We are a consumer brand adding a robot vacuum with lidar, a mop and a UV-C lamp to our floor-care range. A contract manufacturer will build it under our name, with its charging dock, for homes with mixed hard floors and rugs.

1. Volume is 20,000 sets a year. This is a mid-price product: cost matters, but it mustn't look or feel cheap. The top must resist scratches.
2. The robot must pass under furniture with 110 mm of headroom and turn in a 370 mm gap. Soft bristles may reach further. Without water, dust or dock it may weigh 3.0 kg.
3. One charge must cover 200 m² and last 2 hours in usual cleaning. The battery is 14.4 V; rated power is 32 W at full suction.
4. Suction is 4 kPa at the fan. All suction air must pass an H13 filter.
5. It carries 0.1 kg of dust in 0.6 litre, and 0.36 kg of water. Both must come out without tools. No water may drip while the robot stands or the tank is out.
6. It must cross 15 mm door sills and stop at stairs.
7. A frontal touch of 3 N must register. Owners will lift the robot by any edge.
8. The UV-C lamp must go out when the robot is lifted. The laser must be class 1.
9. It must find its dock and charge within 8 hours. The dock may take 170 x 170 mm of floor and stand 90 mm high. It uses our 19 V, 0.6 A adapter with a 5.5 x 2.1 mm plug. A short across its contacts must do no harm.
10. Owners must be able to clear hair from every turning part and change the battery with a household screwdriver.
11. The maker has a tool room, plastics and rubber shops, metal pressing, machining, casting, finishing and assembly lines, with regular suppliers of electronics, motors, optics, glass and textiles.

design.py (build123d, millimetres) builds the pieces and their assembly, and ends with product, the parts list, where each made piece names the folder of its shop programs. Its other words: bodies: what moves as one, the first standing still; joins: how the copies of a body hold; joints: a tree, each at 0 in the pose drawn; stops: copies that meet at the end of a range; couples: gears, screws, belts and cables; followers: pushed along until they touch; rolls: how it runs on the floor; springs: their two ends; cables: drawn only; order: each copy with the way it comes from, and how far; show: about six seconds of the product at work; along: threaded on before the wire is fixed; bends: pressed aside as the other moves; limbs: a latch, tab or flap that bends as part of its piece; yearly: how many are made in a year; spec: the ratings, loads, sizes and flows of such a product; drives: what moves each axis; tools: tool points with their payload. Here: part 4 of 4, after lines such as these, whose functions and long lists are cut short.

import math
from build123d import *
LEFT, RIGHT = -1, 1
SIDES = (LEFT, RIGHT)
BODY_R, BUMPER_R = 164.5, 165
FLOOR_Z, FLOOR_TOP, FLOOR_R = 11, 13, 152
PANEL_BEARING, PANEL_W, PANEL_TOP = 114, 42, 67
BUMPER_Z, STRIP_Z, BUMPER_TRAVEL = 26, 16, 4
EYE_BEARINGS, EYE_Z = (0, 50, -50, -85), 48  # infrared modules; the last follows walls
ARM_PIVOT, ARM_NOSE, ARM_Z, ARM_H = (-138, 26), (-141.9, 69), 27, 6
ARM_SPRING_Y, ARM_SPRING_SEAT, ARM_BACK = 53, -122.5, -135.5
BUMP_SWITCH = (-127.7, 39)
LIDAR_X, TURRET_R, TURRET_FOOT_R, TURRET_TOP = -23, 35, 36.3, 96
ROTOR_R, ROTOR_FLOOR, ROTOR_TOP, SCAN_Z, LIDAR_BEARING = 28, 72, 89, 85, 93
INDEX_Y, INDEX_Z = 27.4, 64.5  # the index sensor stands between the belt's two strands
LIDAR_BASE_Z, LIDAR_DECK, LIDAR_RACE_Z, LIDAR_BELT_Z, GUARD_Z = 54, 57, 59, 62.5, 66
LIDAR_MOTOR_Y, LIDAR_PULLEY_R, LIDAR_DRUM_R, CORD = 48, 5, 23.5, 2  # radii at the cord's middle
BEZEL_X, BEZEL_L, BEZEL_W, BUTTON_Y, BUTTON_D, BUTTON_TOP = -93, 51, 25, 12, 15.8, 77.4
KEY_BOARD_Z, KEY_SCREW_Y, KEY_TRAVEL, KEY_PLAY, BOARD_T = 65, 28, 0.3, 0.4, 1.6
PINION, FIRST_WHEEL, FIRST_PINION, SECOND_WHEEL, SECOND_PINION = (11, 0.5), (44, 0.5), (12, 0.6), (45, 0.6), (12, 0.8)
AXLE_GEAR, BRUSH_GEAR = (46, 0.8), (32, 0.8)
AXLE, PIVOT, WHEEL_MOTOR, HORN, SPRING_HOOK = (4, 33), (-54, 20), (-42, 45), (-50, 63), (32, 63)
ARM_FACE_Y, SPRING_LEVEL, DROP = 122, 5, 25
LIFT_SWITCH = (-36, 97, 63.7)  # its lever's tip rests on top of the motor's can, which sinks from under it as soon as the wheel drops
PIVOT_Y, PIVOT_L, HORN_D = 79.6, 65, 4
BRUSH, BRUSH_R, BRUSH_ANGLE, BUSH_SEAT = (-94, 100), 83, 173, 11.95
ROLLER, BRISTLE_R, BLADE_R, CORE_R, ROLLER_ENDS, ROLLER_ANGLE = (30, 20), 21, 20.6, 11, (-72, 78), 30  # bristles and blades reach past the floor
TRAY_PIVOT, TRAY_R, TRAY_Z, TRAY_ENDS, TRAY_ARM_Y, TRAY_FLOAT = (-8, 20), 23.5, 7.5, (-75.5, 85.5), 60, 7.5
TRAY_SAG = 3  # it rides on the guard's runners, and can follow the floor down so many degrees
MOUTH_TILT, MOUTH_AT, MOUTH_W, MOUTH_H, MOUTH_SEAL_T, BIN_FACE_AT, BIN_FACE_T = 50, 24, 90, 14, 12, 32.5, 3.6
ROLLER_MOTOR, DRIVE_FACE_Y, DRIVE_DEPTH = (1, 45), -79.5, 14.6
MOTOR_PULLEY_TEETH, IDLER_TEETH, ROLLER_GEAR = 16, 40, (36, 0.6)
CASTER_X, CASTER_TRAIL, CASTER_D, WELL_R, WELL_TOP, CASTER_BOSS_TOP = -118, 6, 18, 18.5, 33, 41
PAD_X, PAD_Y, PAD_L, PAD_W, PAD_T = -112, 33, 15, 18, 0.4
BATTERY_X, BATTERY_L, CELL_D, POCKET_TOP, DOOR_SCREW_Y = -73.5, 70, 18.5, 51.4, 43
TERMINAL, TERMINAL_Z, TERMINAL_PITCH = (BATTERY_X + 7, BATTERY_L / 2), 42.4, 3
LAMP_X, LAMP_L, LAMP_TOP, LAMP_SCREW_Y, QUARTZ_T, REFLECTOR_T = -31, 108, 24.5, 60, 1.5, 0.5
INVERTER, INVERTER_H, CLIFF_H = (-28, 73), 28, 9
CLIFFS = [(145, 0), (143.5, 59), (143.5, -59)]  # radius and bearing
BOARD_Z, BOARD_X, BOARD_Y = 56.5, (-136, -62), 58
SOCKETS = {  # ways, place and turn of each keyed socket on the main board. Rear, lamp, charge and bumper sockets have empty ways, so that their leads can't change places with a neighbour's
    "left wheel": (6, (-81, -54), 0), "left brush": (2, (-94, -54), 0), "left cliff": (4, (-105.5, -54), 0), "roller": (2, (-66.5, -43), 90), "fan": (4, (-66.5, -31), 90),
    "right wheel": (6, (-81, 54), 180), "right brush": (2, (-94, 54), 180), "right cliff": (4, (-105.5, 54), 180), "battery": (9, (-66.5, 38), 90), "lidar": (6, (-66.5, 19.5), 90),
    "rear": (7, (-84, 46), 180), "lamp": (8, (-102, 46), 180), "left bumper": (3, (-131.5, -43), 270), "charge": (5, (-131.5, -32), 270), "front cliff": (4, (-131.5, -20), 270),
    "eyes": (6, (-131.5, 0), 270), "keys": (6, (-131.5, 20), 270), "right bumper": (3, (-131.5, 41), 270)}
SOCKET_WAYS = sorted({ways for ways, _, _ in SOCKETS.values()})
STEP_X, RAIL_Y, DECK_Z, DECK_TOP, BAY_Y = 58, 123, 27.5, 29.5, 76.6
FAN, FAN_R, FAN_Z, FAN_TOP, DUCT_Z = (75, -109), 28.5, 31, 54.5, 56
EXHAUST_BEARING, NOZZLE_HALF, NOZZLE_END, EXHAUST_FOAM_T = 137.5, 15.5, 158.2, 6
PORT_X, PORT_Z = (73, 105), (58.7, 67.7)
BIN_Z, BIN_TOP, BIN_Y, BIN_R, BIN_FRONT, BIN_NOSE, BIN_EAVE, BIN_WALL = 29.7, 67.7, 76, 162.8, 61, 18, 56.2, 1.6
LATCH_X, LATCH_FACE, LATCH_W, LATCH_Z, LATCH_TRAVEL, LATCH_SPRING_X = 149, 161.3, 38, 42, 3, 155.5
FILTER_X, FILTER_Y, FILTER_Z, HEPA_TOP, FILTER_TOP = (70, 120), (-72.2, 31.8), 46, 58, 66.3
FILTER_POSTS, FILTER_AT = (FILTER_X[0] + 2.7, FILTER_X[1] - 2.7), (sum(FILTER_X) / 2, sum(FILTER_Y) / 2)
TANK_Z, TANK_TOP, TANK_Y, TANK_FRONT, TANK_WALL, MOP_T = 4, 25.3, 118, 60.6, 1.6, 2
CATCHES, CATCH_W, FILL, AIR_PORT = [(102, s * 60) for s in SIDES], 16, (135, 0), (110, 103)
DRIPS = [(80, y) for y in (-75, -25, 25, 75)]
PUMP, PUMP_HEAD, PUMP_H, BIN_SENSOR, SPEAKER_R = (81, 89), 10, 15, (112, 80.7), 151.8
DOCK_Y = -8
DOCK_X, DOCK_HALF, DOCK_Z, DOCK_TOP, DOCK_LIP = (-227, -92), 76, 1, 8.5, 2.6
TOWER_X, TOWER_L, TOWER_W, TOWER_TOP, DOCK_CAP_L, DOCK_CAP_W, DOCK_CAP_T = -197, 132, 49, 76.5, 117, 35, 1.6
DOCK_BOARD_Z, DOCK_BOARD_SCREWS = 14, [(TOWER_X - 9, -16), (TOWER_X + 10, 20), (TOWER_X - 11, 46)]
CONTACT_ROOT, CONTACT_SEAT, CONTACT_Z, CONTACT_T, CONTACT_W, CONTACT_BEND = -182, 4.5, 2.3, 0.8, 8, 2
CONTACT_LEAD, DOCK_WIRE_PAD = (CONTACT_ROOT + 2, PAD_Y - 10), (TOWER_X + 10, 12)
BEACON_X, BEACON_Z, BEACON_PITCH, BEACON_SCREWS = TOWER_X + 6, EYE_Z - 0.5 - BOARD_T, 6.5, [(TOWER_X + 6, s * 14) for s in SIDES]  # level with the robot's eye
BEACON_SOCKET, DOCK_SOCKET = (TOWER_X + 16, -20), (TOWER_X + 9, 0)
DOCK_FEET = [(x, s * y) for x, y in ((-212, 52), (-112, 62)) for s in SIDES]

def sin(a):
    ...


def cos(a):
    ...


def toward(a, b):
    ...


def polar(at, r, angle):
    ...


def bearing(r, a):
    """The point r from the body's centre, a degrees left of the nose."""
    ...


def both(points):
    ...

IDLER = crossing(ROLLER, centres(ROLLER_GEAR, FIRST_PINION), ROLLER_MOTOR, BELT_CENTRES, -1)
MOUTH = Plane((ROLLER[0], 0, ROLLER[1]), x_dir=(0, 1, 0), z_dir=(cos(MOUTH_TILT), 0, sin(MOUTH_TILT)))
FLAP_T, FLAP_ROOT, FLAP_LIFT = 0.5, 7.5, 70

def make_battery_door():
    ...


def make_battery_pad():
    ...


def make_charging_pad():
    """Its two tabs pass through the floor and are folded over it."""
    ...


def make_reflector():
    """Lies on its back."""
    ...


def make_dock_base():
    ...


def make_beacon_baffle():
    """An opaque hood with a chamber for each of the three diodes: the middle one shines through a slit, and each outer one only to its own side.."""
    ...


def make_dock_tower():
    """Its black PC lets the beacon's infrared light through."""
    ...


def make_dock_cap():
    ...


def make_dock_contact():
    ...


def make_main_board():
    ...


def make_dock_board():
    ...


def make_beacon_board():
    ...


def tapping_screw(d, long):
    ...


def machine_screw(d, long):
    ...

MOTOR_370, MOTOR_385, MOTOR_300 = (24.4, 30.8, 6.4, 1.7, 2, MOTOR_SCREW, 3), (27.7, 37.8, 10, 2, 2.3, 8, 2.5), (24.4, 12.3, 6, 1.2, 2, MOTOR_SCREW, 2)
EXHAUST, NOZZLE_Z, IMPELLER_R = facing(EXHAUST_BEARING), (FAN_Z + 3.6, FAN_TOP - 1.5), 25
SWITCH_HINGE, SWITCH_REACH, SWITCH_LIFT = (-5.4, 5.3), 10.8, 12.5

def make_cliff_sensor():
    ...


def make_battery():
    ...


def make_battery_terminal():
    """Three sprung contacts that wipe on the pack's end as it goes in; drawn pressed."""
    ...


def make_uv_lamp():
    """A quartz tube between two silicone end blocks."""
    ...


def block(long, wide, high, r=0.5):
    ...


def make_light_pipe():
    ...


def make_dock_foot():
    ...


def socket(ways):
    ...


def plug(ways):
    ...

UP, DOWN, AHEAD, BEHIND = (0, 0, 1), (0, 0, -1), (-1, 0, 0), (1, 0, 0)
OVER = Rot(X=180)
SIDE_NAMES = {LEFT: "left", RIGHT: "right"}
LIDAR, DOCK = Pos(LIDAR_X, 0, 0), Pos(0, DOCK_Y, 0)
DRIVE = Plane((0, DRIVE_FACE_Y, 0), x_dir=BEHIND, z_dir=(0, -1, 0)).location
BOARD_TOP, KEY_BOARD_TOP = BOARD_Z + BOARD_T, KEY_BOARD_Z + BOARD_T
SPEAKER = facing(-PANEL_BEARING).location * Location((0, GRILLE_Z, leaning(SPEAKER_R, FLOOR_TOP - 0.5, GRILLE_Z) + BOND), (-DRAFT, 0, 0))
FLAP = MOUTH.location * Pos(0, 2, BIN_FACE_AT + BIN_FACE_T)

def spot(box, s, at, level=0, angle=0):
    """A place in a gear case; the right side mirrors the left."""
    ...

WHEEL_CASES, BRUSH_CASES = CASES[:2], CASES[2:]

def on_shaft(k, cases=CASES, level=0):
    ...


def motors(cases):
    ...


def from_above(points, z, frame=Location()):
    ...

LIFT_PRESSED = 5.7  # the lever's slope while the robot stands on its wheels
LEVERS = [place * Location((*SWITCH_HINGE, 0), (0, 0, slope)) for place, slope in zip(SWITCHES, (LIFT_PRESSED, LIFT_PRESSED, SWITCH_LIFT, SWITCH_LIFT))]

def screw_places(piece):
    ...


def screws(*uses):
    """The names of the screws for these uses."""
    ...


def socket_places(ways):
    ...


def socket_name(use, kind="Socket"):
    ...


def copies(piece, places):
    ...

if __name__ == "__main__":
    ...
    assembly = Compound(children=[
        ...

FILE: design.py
        Pos(BATTERY_X, 0, FLOOR_TOP + CELL_D) * make_battery(),  # Battery-1
        Pos(*TERMINAL, TERMINAL_Z) * make_battery_terminal(),  # Battery terminal-1
        Pos(BATTERY_X, 0, POCKET_TOP - 1.7) * make_battery_pad(),  # Battery pad-1
        Pos(BATTERY_X, 0, 0) * make_battery_door(),  # Battery door-1
        *copies(make_charging_pad(), from_above(both([(PAD_X, PAD_Y)]), FLOOR_Z - PAD_T)),  # Charging pad
        *copies(make_cliff_sensor(), [Location((*bearing(r, a), FLOOR_TOP), (0, 0, a)) for r, a in CLIFFS]),  # Cliff sensor
        Pos(LAMP_X, 0, FLOOR_TOP) * block(14, LAMP_L, QUARTZ_T),  # Quartz window-1
        Pos(LAMP_X, 0, 0) * make_uv_lamp(),  # UV lamp-1
        Pos(LAMP_X, 0, LAMP_TOP + REFLECTOR_T) * OVER * make_reflector(),  # Reflector-1
        Pos(*INVERTER, FLOOR_TOP) * block(12, 12, INVERTER_H),  # Lamp inverter-1
        Pos(0, 0, BOARD_Z) * make_main_board(),  # Main board-1
        *copies(socket(2), socket_places(2)),  # Socket 2 way
        *copies(socket(3), socket_places(3)),  # Socket 3 way
        *copies(socket(4), socket_places(4)),  # Socket 4 way
        *copies(socket(5), socket_places(5)),  # Socket 5 way
        *copies(socket(6), socket_places(6)),  # Socket 6 way
        *copies(socket(7), socket_places(7)),  # Socket 7 way
        *copies(socket(8), socket_places(8)),  # Socket 8 way
        *copies(socket(9), socket_places(9)),  # Socket 9 way
        *copies(plug(2), socket_places(2)),  # Plug 2 way
        *copies(plug(3), socket_places(3)),  # Plug 3 way
        *copies(plug(4), socket_places(4)),  # Plug 4 way
        *copies(plug(5), socket_places(5)),  # Plug 5 way
        *copies(plug(6), socket_places(6)),  # Plug 6 way
        *copies(plug(7), socket_places(7)),  # Plug 7 way
        *copies(plug(8), socket_places(8)),  # Plug 8 way
        *copies(plug(9), socket_places(9)),  # Plug 9 way
        DOCK * make_dock_base(),  # Dock base-1
        DOCK * make_dock_tower(),  # Dock tower-1
        DOCK * Pos(TOWER_X, 0, TOWER_TOP - DOCK_CAP_T + 0.4) * make_dock_cap(),  # Dock cap-1
        DOCK * Pos(TOWER_X, 0, TOWER_TOP - 0.2) * make_light_pipe(),  # Light pipe-1
        DOCK * Pos(0, 0, DOCK_BOARD_Z) * make_dock_board(),  # Dock board-1
        DOCK * Pos(Z=BEACON_Z) * make_beacon_board(),  # Beacon board-1
        DOCK * Pos(Z=BEACON_Z + BOARD_T) * make_beacon_baffle(),  # Beacon baffle-1
        *copies(make_dock_contact(), from_above(both([(0, PAD_Y)]), 0, DOCK)),  # Dock contact
        *copies(make_dock_foot(), from_above(DOCK_FEET, DOCK_Z, DOCK)),  # Dock foot
        *copies(tapping_screw(2.9, 9.5), screw_places("Screw 2.9x9.5")),  # Screw 2.9x9.5

        *copies(tapping_screw(2.2, 6.5), screw_places("Screw 2.2x6.5")),  # Screw 2.2x6.5
        *copies(tapping_screw(2.2, 9.5), screw_places("Screw 2.2x9.5")),  # Screw 2.2x9.5
        *copies(tapping_screw(2.2, 22), screw_places("Screw 2.2x22")),  # Screw 2.2x22
        *copies(machine_screw(3, 5), screw_places("Screw M3x5")),  # Screw M3x5
        *copies(machine_screw(2.5, 5), screw_places("Screw M2.5x5")),  # Screw M2.5x5
        *copies(machine_screw(2, 5), screw_places("Screw M2x5")),  # Screw M2x5
    ])


# ---------------------------------------------------------------- the product

BLACK, GLOSS, GREY, WHITE, ORANGE, SMOKE = "#1d1d1f plastic", "#0c0c0e plastic", "#8b9ba7 plastic", "#e9e9e6 plastic", "#e8622a plastic", "#3d4f5a plastic"
POM = "acetal (POM)"
MADE = {
    ("ABS", BLACK): ["Chassis", "Top shell", "Side panel", "Bumper", "Left strip", "Right strip", "Lidar base", "Lidar rotor", "Lidar lid", "Left wheel housing", "Right wheel housing", "Left wheel case", "Right wheel case",
                     "Left wheel cover", "Right wheel cover", "Wheel hub", "Roller tray", "Pivot cap", "Drive case", "Drive cover", "Idle cap", "Bin fascia", "Fan duct", "Mop carrier", "Dock base", "Beacon baffle"],
    ("ABS", GLOSS): ["Bezel", "Dock cap"], ("ABS V0", BLACK): ["Battery door"], ("ABS", "#55585c plastic"): ["Roller guard", "Filter tray"], ("ABS", ORANGE): ["Roller core", "Roller plug", "Bin latch"],
    ("ABS", "clear"): ["Bin", "Bin lid"], ("ABS", SMOKE): ["Tank", "Tank lid"], ("PC-ABS", GLOSS): ["Turret guard"],
    ("PC", "#3a393b plastic"): ["Bumper window", "Button"], ("PC", GLOSS): ["Dock tower"], ("PC", GREY): ["Turret disc"],
    (POM, WHITE): ["First gear", "Axle gear", "Brush gear", "Roller gear", "Motor pulley", "Lidar pulley"], (POM, BLACK): ["Bumper arm", "Caster fork"],
    ("PA6", BLACK): ["Left brush case", "Right brush case"], ("TPE", "#e9e9e6 rubber"): ["Brush arms"],
    ("PA6", WHITE): ["Motor pinion", "Second gear", "Idler", "Brush hub", "Caster roller"], ("TPU", "#2b2b2d rubber"): ["Tyre"], ("silicone", "#2aa7df rubber"): ["Fill plug", "Air grommet"],
    ("rubber NBR", "#4a4a4c rubber"): ["Roller blade", "Scraper", "Bin flap"], ("foam", "#2f2f31 foam"): ["Mouth seal", "Lid seal", "Port gasket", "Filter gasket", "Rim gasket", "Fan ring", "Exhaust foam", "Filter sponge", "Battery pad"],
    ("felt", "grey felt"): ["Felt washer"], ("fabric", "#b9bcc0 fabric"): ["Mop pad"], ("cold-heading steel C10C", "zinc steel"): ["Caster stem"],
    ("brass C260", "nickel"): ["Charging pad"], ("phosphor bronze", "nickel"): ["Dock contact"], ("aluminium 1050-H14", "aluminium"): ["Reflector"],
    ("stainless steel 304", "stainless steel"): ["Wheel spring", "Bumper spring", "Latch spring"], ("FR4", "green"): ["Main board", "Key board", "Dock board", "Beacon board"],
}
STANDARD = {
    **{f"Screw {size}": f"TAPPING {size}" for size in ("2.9x9.5", "2.2x6.5", "2.2x9.5", "2.2x22")}, **{f"Screw {size}": f"ISO7045 {size}" for size in ("M3x5", "M2.5x5", "M2x5")},
    **{f"{name} bearing {ring}": f"BEARING {size}" for name, size in (("Lidar", 6804), ("Axle", 688), ("Drive", 6800), ("Idle", 685)) for ring in ("inner", "outer")},
    "Gear pin": "ISO2338 2x18", "Idler pin": "ISO2338 2x16", "Caster axle": "ISO2338 2.5x22", "Bin magnet": "MAGNET 4x2", "Dock foot": "FOOT 10x1",
}


def unit(name, material, finish, grams, **more):
    return {"bought": name, "material": material, "finish": finish, "grams": grams, **more}


def motor_unit(piece, name, sizes, grams):
    reach, d = sizes[5:]
    threads = [{"male": False, "d": d, "pitch": {2: 0.4, 2.5: 0.45, 3: 0.5}[d], "from": [s * reach, 0, 0], "to": [s * reach, 0, -4]} for s in SIDES]
    name += ", knurled shaft"  # it grips the pinion or pulley; the knurl is not drawn
    return {piece: unit(name, "steel", "zinc steel", grams, threads=threads), f"{piece} shaft": unit(name, "steel", "steel", 0.3)}


FAN_RPM = 32000  # the impeller's rim runs at 84 m/s; 4 kPa is 48 % of rho u2
FAN_NAME, SWITCH_NAME, KEY_NAME = f"brushless motor with centrifugal suction fan and driver, 14.4 V 20 W, {FAN_RPM} rpm, 4 kPa", "subminiature microswitch with lever, 13 x 6, 3 A", "tact switch 6 x 6 x 4.3, 50 mA"
UNITS = {
    **motor_unit("Wheel motor", "brushed DC motor 370, 14.4 V 3 W, 5200 rpm, stall 0.017 N m, with magnetic encoder", MOTOR_370, 50),
    **motor_unit("Brush motor", "brushed DC motor 370, 14.4 V 1 W, 5200 rpm", MOTOR_370, 44),
    **motor_unit("Roller motor", "small brushed DC motor 385, 14.4 V 7 W, 9500 rpm", MOTOR_385, 73),
    **motor_unit("Lidar motor", "small brushed DC motor 300, 5 V 0.3 W, 1400 rpm", MOTOR_300, 20),
    "Fan housing": unit(FAN_NAME, "PBT", BLACK, 75), "Impeller": unit(FAN_NAME, "PBT", "#55585c plastic", 20),
    "Microswitch": unit(SWITCH_NAME, "PBT", BLACK, 0.5), "Microswitch lever": unit(SWITCH_NAME, "stainless steel 301", "stainless steel", 0.1),
    "Key switch": unit(KEY_NAME, "PBT", BLACK, 0.2), "Key plunger": unit(KEY_NAME, "PBT", BLACK, 0.05),
    "Top glass": unit("toughened glass disc 298 x 3, back-printed, with two cut-outs", "glass", "#8b9ba7 paint", 485),
    "Battery": unit("lithium-ion battery pack 14.4 V 3200 mAh, four 18650 cells with protection board and thermistor", "steel", "#2a62b8 plastic", 200),
    "Lidar optics": unit("triangulating laser range finder, 785 nm class 1, 5 V 0.8 W", "PC", BLACK, 14), "Lidar coil": unit("inductive power coil 18 x 2, 5 V 1 W, with its driver or rectifier and infrared data link", "copper", "copper", 3),
    "Index sensor": unit("slotted optical sensor 3.3 V", "PC", BLACK, 0.4), "Bumper eye": unit("infrared obstacle and beacon sensor module 3.3 V", "FR4", "green", 1),
    "Cliff sensor": unit("infrared cliff sensor 3.3 V", "PC", BLACK, 1.5), "Bin sensor": unit("reed sensor 12 x 3, 0.1 A", "ABS", BLACK, 0.4),
    "Pump": unit("diaphragm air pump 5 V 0.5 W, 30 kPa", "ABS", WHITE, 14), "Loudspeaker": unit("mylar voice speaker, 20 mm, 8 ohm, 0.5 W", "steel", "zinc steel", 2.5),
    "UV lamp": unit("cold-cathode UV-C lamp 254 nm 1.5 W, 6 x 108, with silicone end blocks", "glass", "#cfd6f5 plastic", 6), "Lamp inverter": unit("potted lamp inverter 14.4 V 2 W", "epoxy", BLACK, 7),
    "Quartz window": unit("quartz glass 108 x 14 x 1.5", "glass", "clear", 5), "Light pipe": unit("light pipe 3 x 48", "PC", "clear", 0.4),
    "Lidar belt": unit("round drive belt 2 mm, soft rubber, endless, 187 long", "rubber", "black rubber", 0.7, flexible=True),  # stretched 3 %: 0.5 N a strand
    "Roller belt": unit("timing belt round-tooth 2 mm, 6 wide, endless, 110 long, 55 teeth", "rubber", "black rubber", 1, flexible=True),
    "Caster ring": unit("O-ring 2.5 x 1", "rubber NBR", "black rubber", 0.01), "Tank vent": unit("adhesive vent with waterproof acrylic membrane on nylon fleece, 8 x 0.3, 3 ml/min at 1.5 kPa through a 1.2 mm hole", "nylon", WHITE, 0.02),
    "Pivot pin": unit("ground steel shaft 4 x 65", "steel", "steel", 6.4), "Washer": unit("large washer DIN 9021, 2.7 x 8 x 0.8", "steel", "zinc steel", 0.3),
    "Check valve": unit("silicone duckbill check valve 3.5 mm, opens at 1.5 kPa", "silicone", "#2aa7df rubber", 0.05),  # a full tank's head is 0.2 kPa, so water leaves only as the pump's air comes in
    "Pivot bush": unit("sintered bronze bush 4 x 6 x 4", "sintered bronze", "bronze", 0.4), "Axle bush": unit("sintered bronze bush 8 x 11 x 2", "sintered bronze", "bronze", 0.6),
    "Battery terminal": unit("spring contact terminal block for a battery pack, 3 way, 8 A, 2 mm stroke", "PA6", BLACK, 1.5),
    "Brush bush": unit("sintered bronze bush 8 x 12 x 4", "sintered bronze", "bronze", 1.7), "Pivot spacer": unit("nylon spacer sleeve 4.2 x 7 x 25", "PA6", WHITE, 0.7),
    "Tuft": unit("nylon bristle tuft, 68 long", "nylon bristle", "#a9a9a7 plastic", 0.4, flexible=True), "Bristle row": unit("nylon bristle strip, 142 long, 10 high", "nylon bristle", BLACK, 2, flexible=True),
    "HEPA filter": unit("pleated H13 filter 100 x 46 x 8, with foam edge", "paper", "white", 9), "Prefilter": unit("nylon filter mesh 100 x 46", "nylon", "#c9cdd0 plastic", 1),
    **{f"Socket {n} way": unit(f"JST PH header, {n} way, 2 A", "PA6", WHITE, 0.06 * n) for n in SOCKET_WAYS}, **{f"Plug {n} way": unit(f"JST PH plug, {n} way, 2 A", "PA6", WHITE, 0.05 * n) for n in SOCKET_WAYS},
}
PIECES = {**{name: {"folder": name.lower().replace(" ", "_"), "material": material, "finish": finish} for (material, finish), names in MADE.items() for name in names}, **{name: {"bought": size} for name, size in STANDARD.items()}, **UNITS}
PIECES["Dock contact"]["flexible"] = True
PIECES["Charging pad"]["set"] = True


def several(piece, count, first=1):
    return [f"{piece}-{k}" for k in range(first, first + count)]


def put(names, way=None, travel=30, **more):
    return {"put": [names] if isinstance(names, str) else names, **({"from": list(way), "travel": travel} if way else {}), **more}


def group(name, *steps):
    return {"group": name, "steps": list(steps)}


def ring_pair(name, k=1):
    return [f"{name} bearing inner-{k}", f"{name} bearing outer-{k}"]


BODIES, JOINS, JOINTS, STOPS, COUPLES, FOLLOWERS, SPRINGS, DRIVES = {"chassis": []}, [], [], [], [], [], [], []
ACROSS_WAY = (0, 1, 0)


def joint(name, kind, on, members, at, axis, **more):
    """Adds a body and the joint that it moves on; both bear the name."""
    BODIES[name] = members
    JOINTS.append({"name": name, "type": kind, "on": on, "moves": name, "at": list(at), "axis": list(axis), **more})


def join(kind, piece, *others):
    JOINS.extend([other, piece, kind] for other in others)


def stop(name, at, *between):
    STOPS.append({"joint": name, "at": at, "between": list(between)})


def drive(name, motor, k, rated, peak, rpm):
    DRIVES.append({"joint": name, "by": [f"{motor}-{k}", f"{motor} shaft-{k}"], "rated": rated, "peak": peak, "speed": 6 * rpm})


def gearbox(name, on, k, case, output, size, motor, n, axis, way):
    """Joints and couples of the k-th three-stage gear case; gives the steps that fit its motor, and its pins and two gears."""
    at = lambda shaft: tuple(on_shaft(shaft)[k - 1].position)
    second, first, pinion, pins = f"Second gear-{k}", f"First gear-{k}", f"Motor pinion-{k}", [f"Gear pin-{k}", f"Gear pin-{k + 4}"]
    stages = [(f"{name} second gear", [second], size, SECOND_PINION), (f"{name} first gear", [first], SECOND_WHEEL, FIRST_PINION), (f"{name} rotor", [pinion, f"{motor} shaft-{n}"], FIRST_WHEEL, PINION)]
    before, wheel = name, output
    for shaft, (stage, members, large, small) in enumerate(stages, 1):
        joint(stage, "hinge", on, members, at(shaft), axis)
        COUPLES.append({"follows": stage, "drive": before, "ratio": -large[0] / small[0], "between": [members[0], wheel]})
        before, wheel = stage, members[0]
    join("press", f"{motor} shaft-{n}", pinion)
    return [put(case), put([f"{motor}-{n}", f"{motor} shaft-{n}"], [-v for v in way], 15), put(screws(f"motor {k}"), way), put(pinion, way)], pins, first, second


ORDER = [put("Chassis-1")]
for n, s in enumerate(SIDES, 1):
    side, out, inward = SIDE_NAMES[s], (0, s, 0), (0, -s, 0)
    case, cover, housing, brush_case = (f"{side.title()} {name}-1" for name in ("wheel case", "wheel cover", "wheel housing", "brush case"))
    arm, wheel, brush, tufts = f"{side} suspension", f"{side} wheel", f"{side} brush", several("Tuft", 3, 3 * n - 2)
    spring_y, switch, bushes = s * (ARM_FACE_Y + SPRING_LEVEL), [f"Microswitch-{n}", f"Microswitch lever-{n}"], several("Pivot bush", 2, 2 * n - 1)
    joint(arm, "hinge", "chassis", [case, cover, *bushes, f"Axle bush-{n}", f"Wheel motor-{n}", f"Axle bearing outer-{n}", f"Gear pin-{n}", f"Gear pin-{n + 4}", *screws(f"motor {n}", f"{side} cover")], (PIVOT[0], s * ARM_FACE_Y, PIVOT[1]), ACROSS_WAY, range=[0, DROP], lifted=True)
    stop(arm, 0, case, housing)
    stop(arm, DROP, case, "Chassis-1")
    SPRINGS.append({"copy": f"Wheel spring-{n}", "from": [arm, [HORN[0] + HORN_D / 2, spring_y, HORN[1]]], "to": ["chassis", [SPRING_HOOK[0] - 1.5, spring_y, SPRING_HOOK[1]]]})
    joint(wheel, "hinge", arm, [f"Axle gear-{n}", f"Axle bearing inner-{n}", f"Wheel hub-{n}", f"Tyre-{n}", *screws(f"{side} hub")], (AXLE[0], s * ARM_FACE_Y, AXLE[1]), ACROSS_WAY)
    drive(wheel, "Wheel motor", n, 0.15, 0.7, 90)
    joint(f"{side} lift switch", "hinge", "chassis", switch[1:], LEVERS[n - 1].position, (0, -1, 0), range=[-LIFT_PRESSED, SWITCH_LIFT - LIFT_PRESSED])
    FOLLOWERS.append({"joint": f"{side} lift switch", "between": [switch[1], f"Wheel motor-{n}"], "toward": 1})
    join("press", housing, f"Pivot pin-{n}")  # shut in between its blind hole and a rib of the chassis
    join("snap", housing, switch[0])
    motor_steps, pins, first, second = gearbox(wheel, arm, n, case, f"Axle gear-{n}", AXLE_GEAR, "Wheel motor", n, ACROSS_WAY, out)
    join("press", case, f"Axle bearing outer-{n}", *bushes, *pins)  # the pins are shut in between two blind holes
    join("press", cover, f"Axle bush-{n}")
    join("overmould", f"Wheel hub-{n}", f"Tyre-{n}")
    ORDER += [group(f"{side} wheel module",
                    put(housing), put(switch, DOWN, 50),
                    group(f"{side} arm", *motor_steps, put(bushes[0], inward, 25), put(bushes[1], out, 10), put(pins, out), put(first, out), put(second, out),
                          put(ring_pair("Axle", n), inward, 15), put(f"Axle gear-{n}", out, 35),
                          group(f"{side} gear cover", put(cover), put(f"Axle bush-{n}", inward, 15)), put(f"@{side} gear cover", out, 15), put(screws(f"{side} cover"), out, 15),
                          group(f"{side} tyre", put(f"Wheel hub-{n}"), put(f"Tyre-{n}", in_place="poured")),  # injected over the hub
                          put(f"@{side} tyre", inward, 45), put(screws(f"{side} hub"), inward)),
                    put(f"@{side} arm", DOWN, 70), put(f"Pivot spacer-{n}", DOWN, 15), put(f"Pivot pin-{n}", inward, 70), put(f"Wheel spring-{n}", UP, 15)),
              put(f"@{side} wheel module", UP, 80)]
    joint(brush, "hinge", "chassis", [f"Brush gear-{n}", f"Brush hub-{n}", f"Brush arms-{n}", *tufts, *screws(f"{side} brush")], (BRUSH[0], s * BRUSH[1], FLOOR_Z), (0, 0, s))  # its leading arm sweeps inward
    drive(brush, "Brush motor", n, 0.04, 0.3, 130)  # the controller stops a brush that stalls
    motor_steps, pins, first, second = gearbox(brush, "chassis", n + 2, brush_case, f"Brush gear-{n}", BRUSH_GEAR, "Brush motor", n, (0, 0, s), DOWN)
    join("press", "Chassis-1", f"Brush bush-{n}", *pins)
    join("overmould", f"Brush hub-{n}", f"Brush arms-{n}")
    join("glue", f"Brush arms-{n}", *tufts)
    ORDER += [put([f"Brush bush-{n}", *pins], UP, 70), *[put(piece, UP, 70) for piece in (f"Brush gear-{n}", second, first)], group(f"{side} brush drive", *motor_steps), put(f"@{side} brush drive", UP, 70)]
    lever = f"{side} bumper arm"
    joint(lever, "hinge", "chassis", [f"Bumper arm-{n}"], (ARM_PIVOT[0], s * ARM_PIVOT[1], ARM_Z), (0, 0, -s), range=[0, 5.5])
    FOLLOWERS.append({"joint": lever, "between": [f"Bumper arm-{n}", "Bumper-1"], "toward": -1})
    SPRINGS.append({"copy": f"Bumper spring-{n}", "from": [lever, [ARM_BACK, s * ARM_SPRING_Y, ARM_Z + ARM_H / 2]], "to": ["chassis", [ARM_SPRING_SEAT, s * ARM_SPRING_Y, ARM_Z + ARM_H / 2]]})
    joint(f"{side} bumper switch", "hinge", "chassis", [f"Microswitch lever-{n + 2}"], LEVERS[n + 1].position, (0, 0, -s), range=[0, 10.5])
    FOLLOWERS.append({"joint": f"{side} bumper switch", "between": [f"Microswitch lever-{n + 2}", f"Bumper arm-{n}"], "toward": -1})
    join("snap", "Chassis-1", f"Microswitch-{n + 2}")
    key = ("home button", "power button")[n - 1]
    joint(key, "slide", "chassis", [f"Button-{n}", f"Key plunger-{n}"], (BEZEL_X, s * BUTTON_Y, BUTTON_TOP), DOWN, range=[-KEY_PLAY, KEY_TRAVEL],
          holds_by=[f"Key plunger-{n}", f"Key switch-{n}"])  # the button lies on the sprung plunger and rises through its play without it
    stop(key, -KEY_PLAY, f"Button-{n}", "Bezel-1")
    stop(key, KEY_TRAVEL, f"Key plunger-{n}", f"Key switch-{n}")

# Pushed on one flank, the bumper swings by BUMPER_YAW about the other side's post, so that its end goes 3.3 in and the arm on that flank 2.7 back. Only its straight stroke is a joint
joint("bumper", "slide", "chassis", ["Bumper-1", "Bumper window-1", "Left strip-1", "Right strip-1", *several("Bumper eye", 4), *screws("strips")], (-BUMPER_R, 0, BUMPER_Z), BEHIND, range=[0, BUMPER_TRAVEL])
stop("bumper", 0, "Left strip-1", "Chassis-1")
stop("bumper", BUMPER_TRAVEL, "Left strip-1", "Chassis-1")
joint("lidar", "hinge", "chassis", ["Lidar rotor-1", "Lidar lid-1", "Lidar optics-1", "Lidar bearing outer-1", "Lidar coil-2", *screws("optics")], (LIDAR_X, 0, SCAN_Z), UP)
joint("lidar rotor", "hinge", "chassis", ["Lidar pulley-1", "Lidar motor shaft-1"], (LIDAR_X, LIDAR_MOTOR_Y, LIDAR_BELT_Z), UP)
COUPLES.append({"follows": "lidar rotor", "drive": "lidar", "between": ["Lidar pulley-1", "Lidar rotor-1"], "belt": "Lidar belt-1"})
drive("lidar", "Lidar motor", 1, 0.003, 0.01, 300)
joint("tray", "hinge", "chassis", ["Roller tray-1", "Roller guard-1", "Scraper-1", "Mouth seal-1", "Drive case-1", "Drive cover-1", "Roller motor-1", "Idler pin-1", "Roller belt-1", "Drive bearing outer-1", "Idle cap-1", "Idle bearing outer-1",
                                   *screws("drive case", "drive cover", "roller motor")], (TRAY_PIVOT[0], 0, TRAY_PIVOT[1]), (0, -1, 0), range=[-TRAY_SAG, TRAY_FLOAT], holds_by="load", lifted=True)  # the floor carries it, by the guard's runners
stop("tray", -TRAY_SAG, "Roller tray-1", "Chassis-1")
stop("tray", TRAY_FLOAT, "Roller tray-1", "Top shell-1")
ROLLER_PARTS = ["Roller core-1", "Roller plug-1", "Felt washer-3", *several("Roller blade", 2), *several("Bristle row", 2), "Idle bearing inner-1"]
joint("roller", "hinge", "tray", [*ROLLER_PARTS, "Roller gear-1", "Drive bearing inner-1"], (ROLLER[0], 0, ROLLER[1]), (0, -1, 0))
joint("roller idler", "hinge", "tray", ["Idler-1"], (IDLER[0], DRIVE_FACE_Y, IDLER[1]), (0, -1, 0))
joint("roller rotor", "hinge", "tray", ["Motor pulley-1", "Roller motor shaft-1"], (ROLLER_MOTOR[0], DRIVE_FACE_Y, ROLLER_MOTOR[1]), (0, -1, 0))
COUPLES += [{"follows": "roller idler", "drive": "roller", "ratio": -ROLLER_GEAR[0] / FIRST_PINION[0], "between": ["Idler-1", "Roller gear-1"]},
            {"follows": "roller rotor", "drive": "roller idler", "between": ["Motor pulley-1", "Idler-1"], "belt": "Roller belt-1"}]
drive("roller", "Roller motor", 1, 0.05, 0.16, 1270)  # the peak is what the 2 A cut-off allows
joint("fan", "hinge", "chassis", ["Impeller-1"], (*FAN, FAN_Z), DOWN)
DRIVES.append({"joint": "fan", "by": ["Fan housing-1", "Impeller-1"], "rated": 0.0045, "peak": 0.008, "speed": 6 * FAN_RPM})
joint("caster swivel", "hinge", "chassis", ["Caster fork-1", "Caster stem-1", "Caster ring-1", "Caster axle-1"], (CASTER_X, 0, WELL_TOP), UP)
joint("caster roller", "hinge", "caster swivel", ["Caster roller-1"], (CASTER_X + CASTER_TRAIL, 0, CASTER_D / 2), ACROSS_WAY)
joint("bin", "slide", "chassis", ["Bin-1", "Bin lid-1", "Lid seal-1", "Rim gasket-1", "Bin fascia-1", "Bin flap-1", "Bin magnet-1", "Filter tray-1", "Filter gasket-1", "Prefilter-1", "Filter sponge-1", "HEPA filter-1", "Latch spring-1"], (BIN_R, 0, BIN_Z), BEHIND,
      range=[0, 150], comes_out=True, after={"bin latch": LATCH_TRAVEL})
joint("bin latch", "slide", "bin", ["Bin latch-1"], (LATCH_SPRING_X, 0, LATCH_Z), DOWN, range=[0, LATCH_TRAVEL])
stop("bin latch", 0, "Bin latch-1", "Bin fascia-1")
stop("bin latch", LATCH_TRAVEL, "Bin latch-1", "Bin-1")
SPRINGS.append({"copy": "Latch spring-1", "from": ["bin", [LATCH_SPRING_X, 0, BIN_Z + BIN_WALL]], "to": ["bin latch", [LATCH_SPRING_X, 0, LATCH_Z]]})

for kind, piece, *others in [
    ("glue", "Top shell-1", "Top glass-1", "Bezel-1", *several("Side panel", 2)), ("glue", "Bumper-1", "Bumper window-1", *several("Bumper eye", 4)), ("glue", "Turret guard-1", "Turret disc-1"),
    ("solder", "Key board-1", *several("Key switch", 2)), ("solder", "Main board-1", *map(socket_name, SOCKETS)), *[("press", socket_name(use), socket_name(use, "Plug")) for use in SOCKETS],
    ("glue", "Lidar base-1", "Lidar coil-1", "Index sensor-1"), ("glue", "Lidar rotor-1", "Lidar coil-2", "Lidar lid-1"),
    ("press", "Lidar base-1", "Lidar bearing inner-1"), ("press", "Lidar rotor-1", "Lidar bearing outer-1"), ("press", "Lidar motor shaft-1", "Lidar pulley-1"),
    ("press", "Drive case-1", "Idler pin-1", "Drive bearing outer-1"), ("press", "Roller gear-1", "Drive bearing inner-1"), ("press", "Roller motor shaft-1", "Motor pulley-1"),
    ("glue", "Roller plug-1", "Roller core-1"), ("press", "Roller plug-1", "Idle bearing inner-1"), ("press", "Idle cap-1", "Idle bearing outer-1"),
    ("glue", "Roller core-1", *several("Roller blade", 2), *several("Bristle row", 2), "Felt washer-3"), ("glue", "Roller tray-1", "Mouth seal-1"), ("snap", "Roller tray-1", "Roller guard-1"), ("glue", "Roller guard-1", "Scraper-1"),
    ("snap", "Caster fork-1", "Caster axle-1"), ("press", "Caster fork-1", "Caster stem-1"), ("snap", "Caster stem-1", "Caster ring-1"),  # the stem's head carries the fork, and the ring keeps both in the chassis
    ("glue", "Bin-1", "Bin fascia-1", "Bin flap-1", "Bin magnet-1"), ("glue", "Bin lid-1", "Lid seal-1", "Rim gasket-1"), ("snap", "Bin lid-1", "Bin-1", "Filter tray-1"), ("press", "Filter tray-1", "HEPA filter-1"), ("glue", "Filter tray-1", "Filter gasket-1"), ("glue", "Fan duct-1", "Port gasket-1"), ("glue", "Fan housing-1", "Exhaust foam-1", *several("Fan ring", 2)),
    ("weld", "Tank-1", "Tank lid-1"), ("glue", "Tank lid-1", "Tank vent-1"), ("press", "Tank lid-1", "Fill plug-1", "Air grommet-1", "Check valve-5"), ("press", "Tank-1", *several("Check valve", 4)), ("snap", "Tank-1", "Mop carrier-1"), ("snap", "Chassis-1", "Tank lid-1"),
    ("glue", "Mop carrier-1", "Mop pad-1"),  # hook-and-loop tape, so that it comes off to be washed
    ("snap", "Chassis-1", "Pump-1", "Lamp inverter-1", *several("Cliff sensor", 3)), ("stake", "Chassis-1", *several("Charging pad", 2)), ("glue", "Chassis-1", "Loudspeaker-1", "Bin sensor-1", "Battery pad-1", "Battery terminal-1"),
    ("glue", "Dock tower-1", "Dock cap-1"), ("glue", "Dock cap-1", "Light pipe-1"), ("glue", "Dock base-1", *several("Dock foot", 4)),
]:
    join(kind, piece, *others)

PORT, STARBOARD = (0, -1, 0), (0, 1, 0)
DOCK_PARTS = ["Dock base-1", "Dock tower-1", "Dock cap-1", "Light pipe-1", "Dock board-1", "Beacon board-1", "Beacon baffle-1", *several("Dock contact", 2), *several("Dock foot", 4), *screws("tower", "dock board", "contacts", "beacon")]
joint("dock", "slide", "chassis", DOCK_PARTS, (TOWER_X, DOCK_Y, 0), AHEAD, range=[0, 300], loose=True)  # a thing of its own, which stays on the floor while the robot drives off
ORDER += [
    put(screws("housings", "brush cases"), DOWN, 15), put(several("Charging pad", 2), DOWN, 10), put([*several("Cliff sensor", 3), "Pump-1", "Battery terminal-1", "Bin sensor-1", "Quartz window-1"], UP, 60), put("Loudspeaker-1", (*bearing(1, -PANEL_BEARING), 0), 20),
    put("UV lamp-1", UP, 60), put("Reflector-1", UP, 60), put(screws("reflector"), UP),
    group("caster", put("Caster fork-1"), put("Caster stem-1", DOWN), group("caster wheel", put("Caster roller-1"), put("Caster axle-1", STARBOARD)), put("@caster wheel", DOWN, 20)), put("@caster", DOWN, 40), put("Caster ring-1", UP, 8),
    group("roller module", put("Roller tray-1"), put("Mouth seal-1", tuple(MOUTH.z_dir), 10),
          group("roller drive", put("Drive case-1"), put(ring_pair("Drive"), STARBOARD, 10), put(["Roller motor-1", "Roller motor shaft-1"], STARBOARD, 15), put(screws("roller motor"), PORT), put(["Roller gear-1", "Idler pin-1", "Motor pulley-1"], PORT),
                put("Idler-1", PORT), put("Roller belt-1", in_place="wound"), put("Drive cover-1", PORT, 10), put(screws("drive cover"), PORT, 10)),  # the endless belt is slipped on with the idler
          put("@roller drive", PORT, 50), put(screws("drive case"), PORT)),
    put("@roller module", UP, 70), put(several("Pivot cap", 2), path=[[0, 0, 3], [-10.2, 0, 0], [0, 0, 50]]), put(screws("pivot caps"), UP, 50), put("Lamp inverter-1", UP, 60),
    group("fan unit", put(["Fan housing-1", "Impeller-1"]), put("Fan ring-1", DOWN, 5), put("Fan ring-2", UP, 5), put("Exhaust foam-1", tuple(EXHAUST.z_dir), 5)), put("@fan unit", UP, 45),
    group("duct", put("Fan duct-1"), put("Port gasket-1", STARBOARD, 5)), put("@duct", UP, 20), put(screws("duct"), UP),
    put("Left strip-1", UP, 60), put("Right strip-1", UP, 60), put(several("Washer", 2), UP), put(screws("tabs"), UP),
    *[step for n in (1, 2) for step in (put([f"Microswitch-{n + 2}", f"Microswitch lever-{n + 2}"], UP), group(f"bumper arm {n}", put(f"Bumper arm-{n}"), put(f"Bumper spring-{n}", BEHIND, 8)), put(f"@bumper arm {n}", UP))],
    put(several("Washer", 2, 3), UP), put(screws("arms"), UP),
    group("main board", put("Main board-1"), put([socket_name(use) for use in SOCKETS], UP, 5)), put("@main board", UP, 20), put(screws("board"), UP),
    group("lidar unit", put("Lidar base-1"), put(["Lidar motor-1", "Lidar motor shaft-1"], DOWN, 15), put(screws("lidar motor"), UP), put(["Lidar pulley-1", "Lidar coil-1", "Index sensor-1"], UP),
          group("lidar head", put("Lidar rotor-1"), put("Lidar coil-2", DOWN), put(ring_pair("Lidar"), DOWN), put("Lidar optics-1", UP), put(screws("optics"), UP), put("Lidar lid-1", UP, 5)), put("@lidar head", UP), put("Lidar belt-1", in_place="wound")),  # the endless belt drops over head, index sensor and pulley
    put("@lidar unit", UP), put(screws("lidar"), UP), group("guard", put("Turret guard-1"), put("Turret disc-1", UP, 5)), put("@guard", UP), put(screws("guard"), UP), put([socket_name(use, "Plug") for use in SOCKETS], UP, 10),
    group("dust bin", put("Bin-1"), put("Bin flap-1", UP), put("Bin magnet-1", UP, 40), put("Latch spring-1", UP, 40), put("Bin latch-1", UP), put("Bin fascia-1", BEHIND, 60),
          group("filters", put("Filter tray-1"), put("Filter gasket-1", PORT, 5), put("Prefilter-1", UP), put("Filter sponge-1", UP), put("HEPA filter-1", UP)),
          group("lid", put("Bin lid-1"), put("Lid seal-1", DOWN, 18), put("Rim gasket-1", DOWN, 18), put("@filters", DOWN, 20)), put("@lid", UP, 25)),
    put("@dust bin", BEHIND, 150),
    group("top", put("Top shell-1"), put(several("Side panel", 2), DOWN, 45), put("Top glass-1", UP, 10),
          group("keys", put("Key board-1"), *[put([f"Key switch-{n}", f"Key plunger-{n}"], UP, 5) for n in (1, 2)]), put("@keys", DOWN, 20), put(screws("keys"), DOWN, 15), put(several("Button", 2), UP, 10), put("Bezel-1", UP, 10)),
    put("@top", UP, 75), put(screws("shell"), DOWN, 60),
    group("bumper shell", put("Bumper-1"), put("Bumper window-1", AHEAD, 40), put(several("Bumper eye", 4), DOWN)), put("@bumper shell", UP, 55), put(screws("strips"), DOWN, 20),
    put("Battery pad-1", DOWN, 45), put("Battery-1", DOWN, 45), put("Battery door-1", DOWN, 10), put(screws("door"), DOWN, 10),
    group("roller brush", put("Roller core-1"),
          *[put(piece, (cos(ROLLER_ANGLE + a), 0, sin(ROLLER_ANGLE + a)), 10) for piece, a in (("Roller blade-1", 90), ("Roller blade-2", 270), ("Bristle row-1", 180), ("Bristle row-2", 0))], put("Felt washer-3", PORT, 12), put("Roller plug-1", STARBOARD, 12),
          put(ring_pair("Idle"), STARBOARD, 10), put("Idle cap-1", STARBOARD, 10)),
    put("@roller brush", path=[[0, 5.2, 0], [0, 0, -45]]), group("roller guard", put("Roller guard-1"), put("Scraper-1", DOWN, 5)), put("@roller guard", DOWN, 25),
    put(several("Felt washer", 2), DOWN, 10),
    *[step for n, side in enumerate(SIDE_NAMES.values(), 1) for step in (group(f"{side} side brush", put(f"Brush hub-{n}"), put(f"Brush arms-{n}", in_place="poured"), put(several("Tuft", 3, 3 * n - 2), DOWN, 10)),  # the arms are injected over the hub
                                                                        put(f"@{side} side brush", DOWN, 15), put(screws(f"{side} brush"), DOWN, 10))],
    group("water tank", put("Tank-1"), put(several("Check valve", 4), UP, 25), put("Tank lid-1", UP, 10), put("Check valve-5", UP, 10), put(["Fill plug-1", "Air grommet-1", "Tank vent-1"], UP, 10)), put("@water tank", BEHIND, 110),
    group("mop", put("Mop carrier-1"), put("Mop pad-1", DOWN, 5)), put("@mop", DOWN),
    group("dock", put("Dock base-1"), put(several("Dock contact", 2), DOWN, 15), put(screws("contacts"), DOWN, 10), put("Dock board-1", UP, 60), put(screws("dock board"), UP),
          group("tower", put("Dock tower-1"), put("Beacon baffle-1", DOWN, 50), put("Beacon board-1", DOWN, 45), put(screws("beacon"), DOWN, 45)), put("@tower", UP, 60), put(screws("tower"), DOWN, 70),
          put("Dock cap-1", UP, 5), put("Light pipe-1", UP, 50), put(several("Dock foot", 4), DOWN, 5)),
    put("@dock", AHEAD, 100),
]
WIRE, LOOM_Z, PLUG_TOP = 1.2, 69.3, BOARD_TOP + 7.4


def cable(colour, corners, d=WIRE, on="chassis", end_on=None):
    """Straight runs between corners, each rounded as widely as its runs allow."""
    points = [Vector(*p) for p in corners]
    runs = [b - a for a, b in zip(points, points[1:])]
    room = [run.length * (0.98 if k in (0, len(runs) - 1) else 0.49) for k, run in enumerate(runs)]
    through = [(points[0], runs[0])]
    for k, corner in enumerate(points[1:-1]):
        reach = min(room[k], room[k + 1], 5 * d)
        through += [(corner - runs[k].normalized() * reach, runs[k]), (corner + runs[k + 1].normalized() * reach, runs[k + 1])]
    through = [p for p, q in zip(through, through[1:] + [(points[-1],)]) if (p[0] - q[0]).length > 0.6 or p is through[0]] + [(points[-1], runs[-1])]
    through = [p for k, p in enumerate(through) if k != 1 or (p[0] - points[0]).length > 0.6]
    rows = [[on, [round(v, 2) for v in at], [round(v, 3) for v in way.normalized()]] for at, way in through]
    rows[-1][0] = end_on or on
    return {"d": d, "finish": f"{colour} plastic", "through": rows}


def from_plug(use, *pins):
    """Up out of a plug, over the middle of these contacts, or of all."""
    ways, at, turn = SOCKETS[use]
    way = 2 * sum(pins) / len(pins) - ways - 1 if pins else 0
    return [(*polar(at, way, turn), z) for z in (PLUG_TOP, LOOM_Z)]


def loom(*points):
    return [(*p, LOOM_Z) for p in points]


def down_to(x, y, z):
    return [(x, y, LOOM_Z), (x, y, z)]


def flat_cable(use, corners, pins=(), **more):
    return [cable("grey", from_plug(use, *pins) + corners, **more)]


def twin(use, shared, red, black, pins=(1, 2), **more):
    """A red and a black lead that run side by side and part at their ends."""
    return [cable(colour, from_plug(use, pin) + [(x + s * 0.5, y + s * 0.5, z) for x, y, z in shared] + end, **more) for s, colour, end, pin in zip(SIDES, ("red", "black"), (red, black), pins)]


def terminals(place, motor):
    d, long = motor[:2]
    return [tuple((place * Pos(s * d * 0.33, 0, -long - 2.5)).position) for s in SIDES]


def eye_link(a0, a1, *between):
    way = math.copysign(1, a1 - a0)
    return cable("grey", [(*bearing(r, a), EYE_Z + 3) for r, a in ((159.9, a0 + 3 * way), (155.5, a0 + 6 * way), *between, (155.5, a1 - 6 * way), (159.9, a1 - 3 * way))], on="bumper")


CABLES = []
for n, s in enumerate(SIDES):
    side, (lift_x, lift_y, lift_z), (bump_x, bump_y) = SIDE_NAMES[s], LIFT_SWITCH, BUMP_SWITCH
    to_wheel = [*loom((-37.5, s * 62)), (-37.5, s * 62, 50), (-37, s * 74, 40)]
    CABLES += twin(f"{side} wheel", to_wheel, *[[(x, s * 82, 35.8), (x, s * 89, 35.8)] for x in (-41.6, -40.2)], end_on=f"{side} suspension")
    CABLES += flat_cable(f"{side} wheel", [(x + 1.9, y, z) for x, y, z in to_wheel] + [(-38.8, s * 82, 35.8), (-38.8, s * 89, 35.8)], pins=(3, 4, 5), end_on=f"{side} suspension")  # the encoder
    CABLES += twin(f"{side} wheel", loom((-64, s * 70), (-60, s * lift_y)), *[[(lift_x + x - 4, s * (lift_y + y), 69.2), (lift_x + x, s * (lift_y + y), lift_z + 5.1)] for x, y in ((0, -0.7), (5, 0.7))], pins=(3, 6))
    CABLES += twin(f"{side} brush", loom((-93, s * 66)), *[down_to(*p) for p in terminals(motors(BRUSH_CASES)[n], MOTOR_370)[::-s]])  # the right motor is poled the other way round, so that both brushes sweep inward
    CABLES += flat_cable(f"{side} cliff", loom((-106, s * 88)) + down_to(*bearing(CLIFFS[1][0], -s * CLIFFS[1][1]), FLOOR_TOP + 9))
    CABLES += twin(f"{side} bumper", down_to(-141, s * 42, 49) + [(-114, s * 42, 49)], *[[(-114, s * y, ARM_Z + 3), (bump_x + 4.5, s * y, ARM_Z + 3)] for y in (bump_y, bump_y - 5)])  # to the make contact, and the common one under the lever's hinge
TO_LIDAR, TO_REAR = down_to(-49, 43, 47), loom((-72, 63), (-20, 64), (0, 88), (46, 91))
UNDER_LIDAR = [(-37, 40, 47), (-33, 20, 47)]
TO_KEYS = loom((-122, 20), (-122, -36), (-113, -36))  # with slack to lift the shell

CABLES += [
    *[cable(colour, from_plug("battery", *pins) + down_to(-55, 48.6, z) + [(TERMINAL[0] + k * TERMINAL_PITCH, y, z) for y in (48.6, TERMINAL[1] + 8)])
      for k, colour, z, pins in ((-1, "red", 44, (1, 2, 3, 4)), (0, "yellow", 46, (5,)), (1, "black", 48, (6, 7, 8, 9)))],
    *twin("charge", down_to(-141, -32, 47), *[[(PAD_X + 5, -PAD_Y, 47), (PAD_X + 5, -PAD_Y, FLOOR_TOP + PAD_T)], [(PAD_X + 5, -20, 47), (PAD_X + 5, PAD_Y, 47), (PAD_X + 5, PAD_Y, FLOOR_TOP + PAD_T)]]),
    *flat_cable("front cliff", down_to(-CLIFFS[0][0], -3, FLOOR_TOP + 9)),
    *twin("keys", TO_KEYS + loom((-113, 22.5)), *[[(BEZEL_X - 10, y, KEY_BOARD_TOP + 0.7)] for y in (23, 22)]),
    *flat_cable("keys", TO_KEYS + loom((-113, 19.5)) + [(BEZEL_X - 10, 19.5, KEY_BOARD_TOP + 0.7)], pins=(3, 4, 5, 6)),  # keys and lamps
    *[cable("brown", [(LIDAR_X + s * r, 0, z) for r, z in ((4, ROTOR_FLOOR - 1.4), (1.6, ROTOR_FLOOR - 1.4), (1.6, ROTOR_FLOOR + 6.6))], d=0.5, on="lidar") for s in SIDES],  # from the turning coil to the optics
    *flat_cable("eyes", down_to(-141, 6, 55) + [(-141, 34, 55), (-141, 34, EYE_Z - 3), (-149, 0, EYE_Z - 3), (-160, 0, EYE_Z - 3)], end_on="bumper"),  # with slack to take the bumper off
    *[eye_link(0, s * 50, *[(155.5, s * a) for a in (14, 25, 36)]) for s in SIDES], eye_link(-50, -85, (159.4, -62), (159.6, -67), (159, -71.5), (155.3, -76)),
    *twin("roller", loom((-50, -45), (-8, -43)) + [(2, -31, LOOM_Z)], *[[(x, -31, z), (x, y, z)] for x, y, z in terminals(spot(DRIVE, LEFT, ROLLER_MOTOR, 0, toward(ROLLER_MOTOR, IDLER) + 90), MOTOR_385)], end_on="tray"),
    *twin("fan", loom((-54, -50), (-20, -62), (10, -88)), down_to(56, -94, FAN_TOP), down_to(57, -92.6, FAN_TOP)),
    *flat_cable("fan", loom((-52, -48), (-19, -59.5), (11, -85.5)) + down_to(58.4, -91, FAN_TOP), pins=(3, 4)),  # speed and tacho
    *twin("lidar", down_to(-49, 43, 33), *[[(x, y, 33), (x, y, z)] for x, y, z in terminals(LIDAR * Pos(0, LIDAR_MOTOR_Y, LIDAR_BASE_Z), MOTOR_300)]),
    *twin("lidar", TO_LIDAR + UNDER_LIDAR, *[[(LIDAR_X + x, 0, 47), (LIDAR_X + x, 0, LIDAR_RACE_Z + 9)] for x in (-3.3, 3.3)], pins=(1, 3)),
    *flat_cable("lidar", TO_LIDAR + UNDER_LIDAR + [(LIDAR_X, 3.3, z) for z in (47, LIDAR_RACE_Z + 9)], pins=(4,)),  # the range data
    *flat_cable("lidar", TO_LIDAR + [(-37, 39, 47), (-34, INDEX_Y + 0.4, 47), (LIDAR_X, INDEX_Y + 0.4, 47), (LIDAR_X, INDEX_Y + 0.4, INDEX_Z)], pins=(3, 5, 6)),
    *twin("lamp", loom((-88, 60), (-40, 60)), *[down_to(INVERTER[0] + x, INVERTER[1], FLOOR_TOP + 28) for x in (-2, 2)]),
    *[cable("white", [(x, INVERTER[1] - 6, z), (LAMP_X + 5.2, s * 52, z), (LAMP_X + 5.2, s * 52, LAMP_TOP)]) for s, x, z in ((RIGHT, -26, 31), (LEFT, -23, 29))],
    *twin("rear", TO_REAR + down_to(54, 93, DECK_TOP + 8), *[[(PUMP[0] - 18, PUMP[1] + y, DECK_TOP + 8)] for y in (0, 3)]),
    *twin("rear", TO_REAR + loom((54, 112)), *[down_to(*(SPEAKER * Pos(x, 9.5, 2)).position) for x in (3, -3)], pins=(3, 4)),
    *twin("rear", TO_REAR + loom((70, 82)), *[down_to(BIN_SENSOR[0] + x, BIN_SENSOR[1], DECK_TOP + 4) for x in (-4, 4)], pins=(5, 6)),
    cable("clear", [(PUMP[0] + PUMP_HEAD, PUMP[1], DECK_TOP + PUMP_H + 5), (PUMP[0] + PUMP_HEAD, PUMP[1], 64), (*AIR_PORT, 64), (*AIR_PORT, DECK_TOP + 6)], d=4),  # silicone hose, 2 x 4
    *[cable(colour, [(x, DOCK_Y + s * y, z) for x, y, z in ((CONTACT_LEAD[0], PAD_Y - CONTACT_W / 2, CONTACT_SEAT - 0.6), (*CONTACT_LEAD, CONTACT_SEAT - 0.6), (*CONTACT_LEAD, 22), (*DOCK_WIRE_PAD, 22), (*DOCK_WIRE_PAD, DOCK_BOARD_Z + BOARD_T))], on="dock") for s, colour in zip(SIDES, ("red", "black"))],
    *[cable(colour, [(x + s, DOCK_Y + y, z) for x, y, z in ((*DOCK_SOCKET, DOCK_BOARD_Z + BOARD_T + 4), (*DOCK_SOCKET, 32), (BEACON_SOCKET[0], -32, 32), (BEACON_SOCKET[0], -32, EYE_Z + 1), (BEACON_SOCKET[0], BEACON_SOCKET[1] - 3, EYE_Z + 1))], on="dock")
      for s, colour in zip(SIDES, ("red", "grey"))],  # the beacon's 5 V lead, and the ribbon of its three beams
]

product = {
    "name": "Robot vacuum with lidar, on its dock", "yearly": 20000,
    "pieces": PIECES, "bodies": BODIES, "joins": JOINS, "joints": JOINTS, "stops": STOPS, "couples": COUPLES, "followers": FOLLOWERS, "springs": SPRINGS, "drives": DRIVES,
    "bends": [[tuft, "Dock base-1"] for tuft in several("Tuft", 6)],
    "limbs": [{"name": "bin flap", "of": "Bin flap-1", "box": [[-MOUTH_W, -MOUTH_H, -1], [MOUTH_W, FLAP_ROOT, 1]], "at": list((FLAP * Pos(Y=FLAP_ROOT)).position), "axis": list(PORT), "range": [0, FLAP_LIFT]}],  # the fan's draught lifts it
    "rolls": {"along": list(AHEAD), "wheels": [["left wheel", "Tyre-1"], ["right wheel", "Tyre-2"], ["caster roller", "Caster roller-1"]]},
    "tools": [{"on": "Bin-1", "at": [105, 0, 45], "payload_kg": 0.46}],  # 0.1 kg of dust and 0.36 of water; the water lies in the tank below the bin
    # Rails. Dock: 19 V 0.6 A from its adapter, through a resetting fuse and a switch to the two contacts, the pads and plug "charge". The switch closes only while the dock's probe finds the robot, and opens on a short.
    # Charger: a BQ24650 that the dock alone feeds, 16.8 V and 0.5 A, with precharge for a flat pack, end of charge and the pack's thermistor.
    # Battery: 14.4 V through its 8 A terminal block, four 2 A contacts a pole of plug "battery", a 7 A fuse and the main switch, which the power key turns on and the controller holds. Off, it gives 40 uA.
    # It gives 1.55 A in a usual run (fan 0.6, roller 0.3, wheels 0.2, brushes 0.1, lamp 0.15, 5 V rail 0.2), so 2 hours; 2.2 A (32 W) at full suction; 6.4 A if every motor stalls at once.
    # 5 V 1 A: a converter that runs from the battery's rail or from the dock, so that a flat robot wakes there. 3.3 V 0.5 A: a regulator on the 5 V rail.
    # Wheel motors (0.2 A, 0.9 A stalled): a DRV8870 bridge each, shut off after 1 s without an encoder pulse; their encoders and the lift switches go to inputs; plugs "left wheel" and "right wheel".
    # Brush motors (0.1 A, 0.4 A stalled, cut off over 0.25 A) and roller motor (0.7 A, cut off at 2 A): a MOSFET, a diode and a shunt each, which the controller reads; plugs "left brush", "right brush" and "roller".
    # Fan (1.4 A): battery rail, speed and tacho lines to its own driver; plug "fan". Lamp inverter (0.15 A): a MOSFET that either lift switch turns off, and the controller too when the front cliff sensor finds the floor 10 mm too far off; plug "lamp".
    # Lidar, behind a switch of its own: motor (5 V, MOSFET), coil (5 V 0.2 A) with its data line to the mapping computer, and index sensor; plug "lidar". Pump (5 V, MOSFET), loudspeaker (amplifier) and bin sensor; plug "rear".
    # Cliff sensors, bumper eyes, bumper switches and keys: 3.3 V and an input each, on the plugs of their names. The power key has the controller stop every drive, and a long press drop the main switch.
    "cables": CABLES,
    "order": ORDER,
    "show": [{"move": {"roll": -280, "dock": 280, "lidar": 720}, "seconds": 2},
             {"move": {"roll": -110, "dock": 110, "lidar": 1800, "left brush": 1080, "right brush": 1080, "roller": 2160, "fan": 7200, "bin flap": FLAP_LIFT}, "seconds": 3, "steady": True},
             {"move": {"roll": 0, "dock": 0, "lidar": 2160, "bin flap": 0}, "seconds": 1.5}],
    "spec": {"size": [None, None, TURRET_TOP], "grams": 2850, "volts": 14.4, "watts": 32, "run_hours": 2,  # 2.7 kg of robot; the dock's 0.15 kg is an estimate
             "flows": [{"of": "air", "bar": 0.04, "in": list(MOUTH.from_local_coords((0, 0, MOUTH_AT))), "out": [FILTER_AT[0], FILTER_AT[1], FILTER_Z - 2], "open": {"bin flap": FLAP_LIFT}, "bore": 8},  # roller to filter
                       {"of": "air", "bar": 0.04, "in": [*FILTER_AT, PORT_Z[0] + 3], "out": list(EXHAUST.from_local_coords((0, FAN_Z + 12, NOZZLE_END - 2))), "bore": 5},  # filter to exhaust
                       {"of": "water", "bar": 0.02, "in": [*FILL, TANK_TOP - 8], "out": [*DRIPS[1], TANK_Z + 1], "bore": 1}]},  # up to a check valve's lips
}
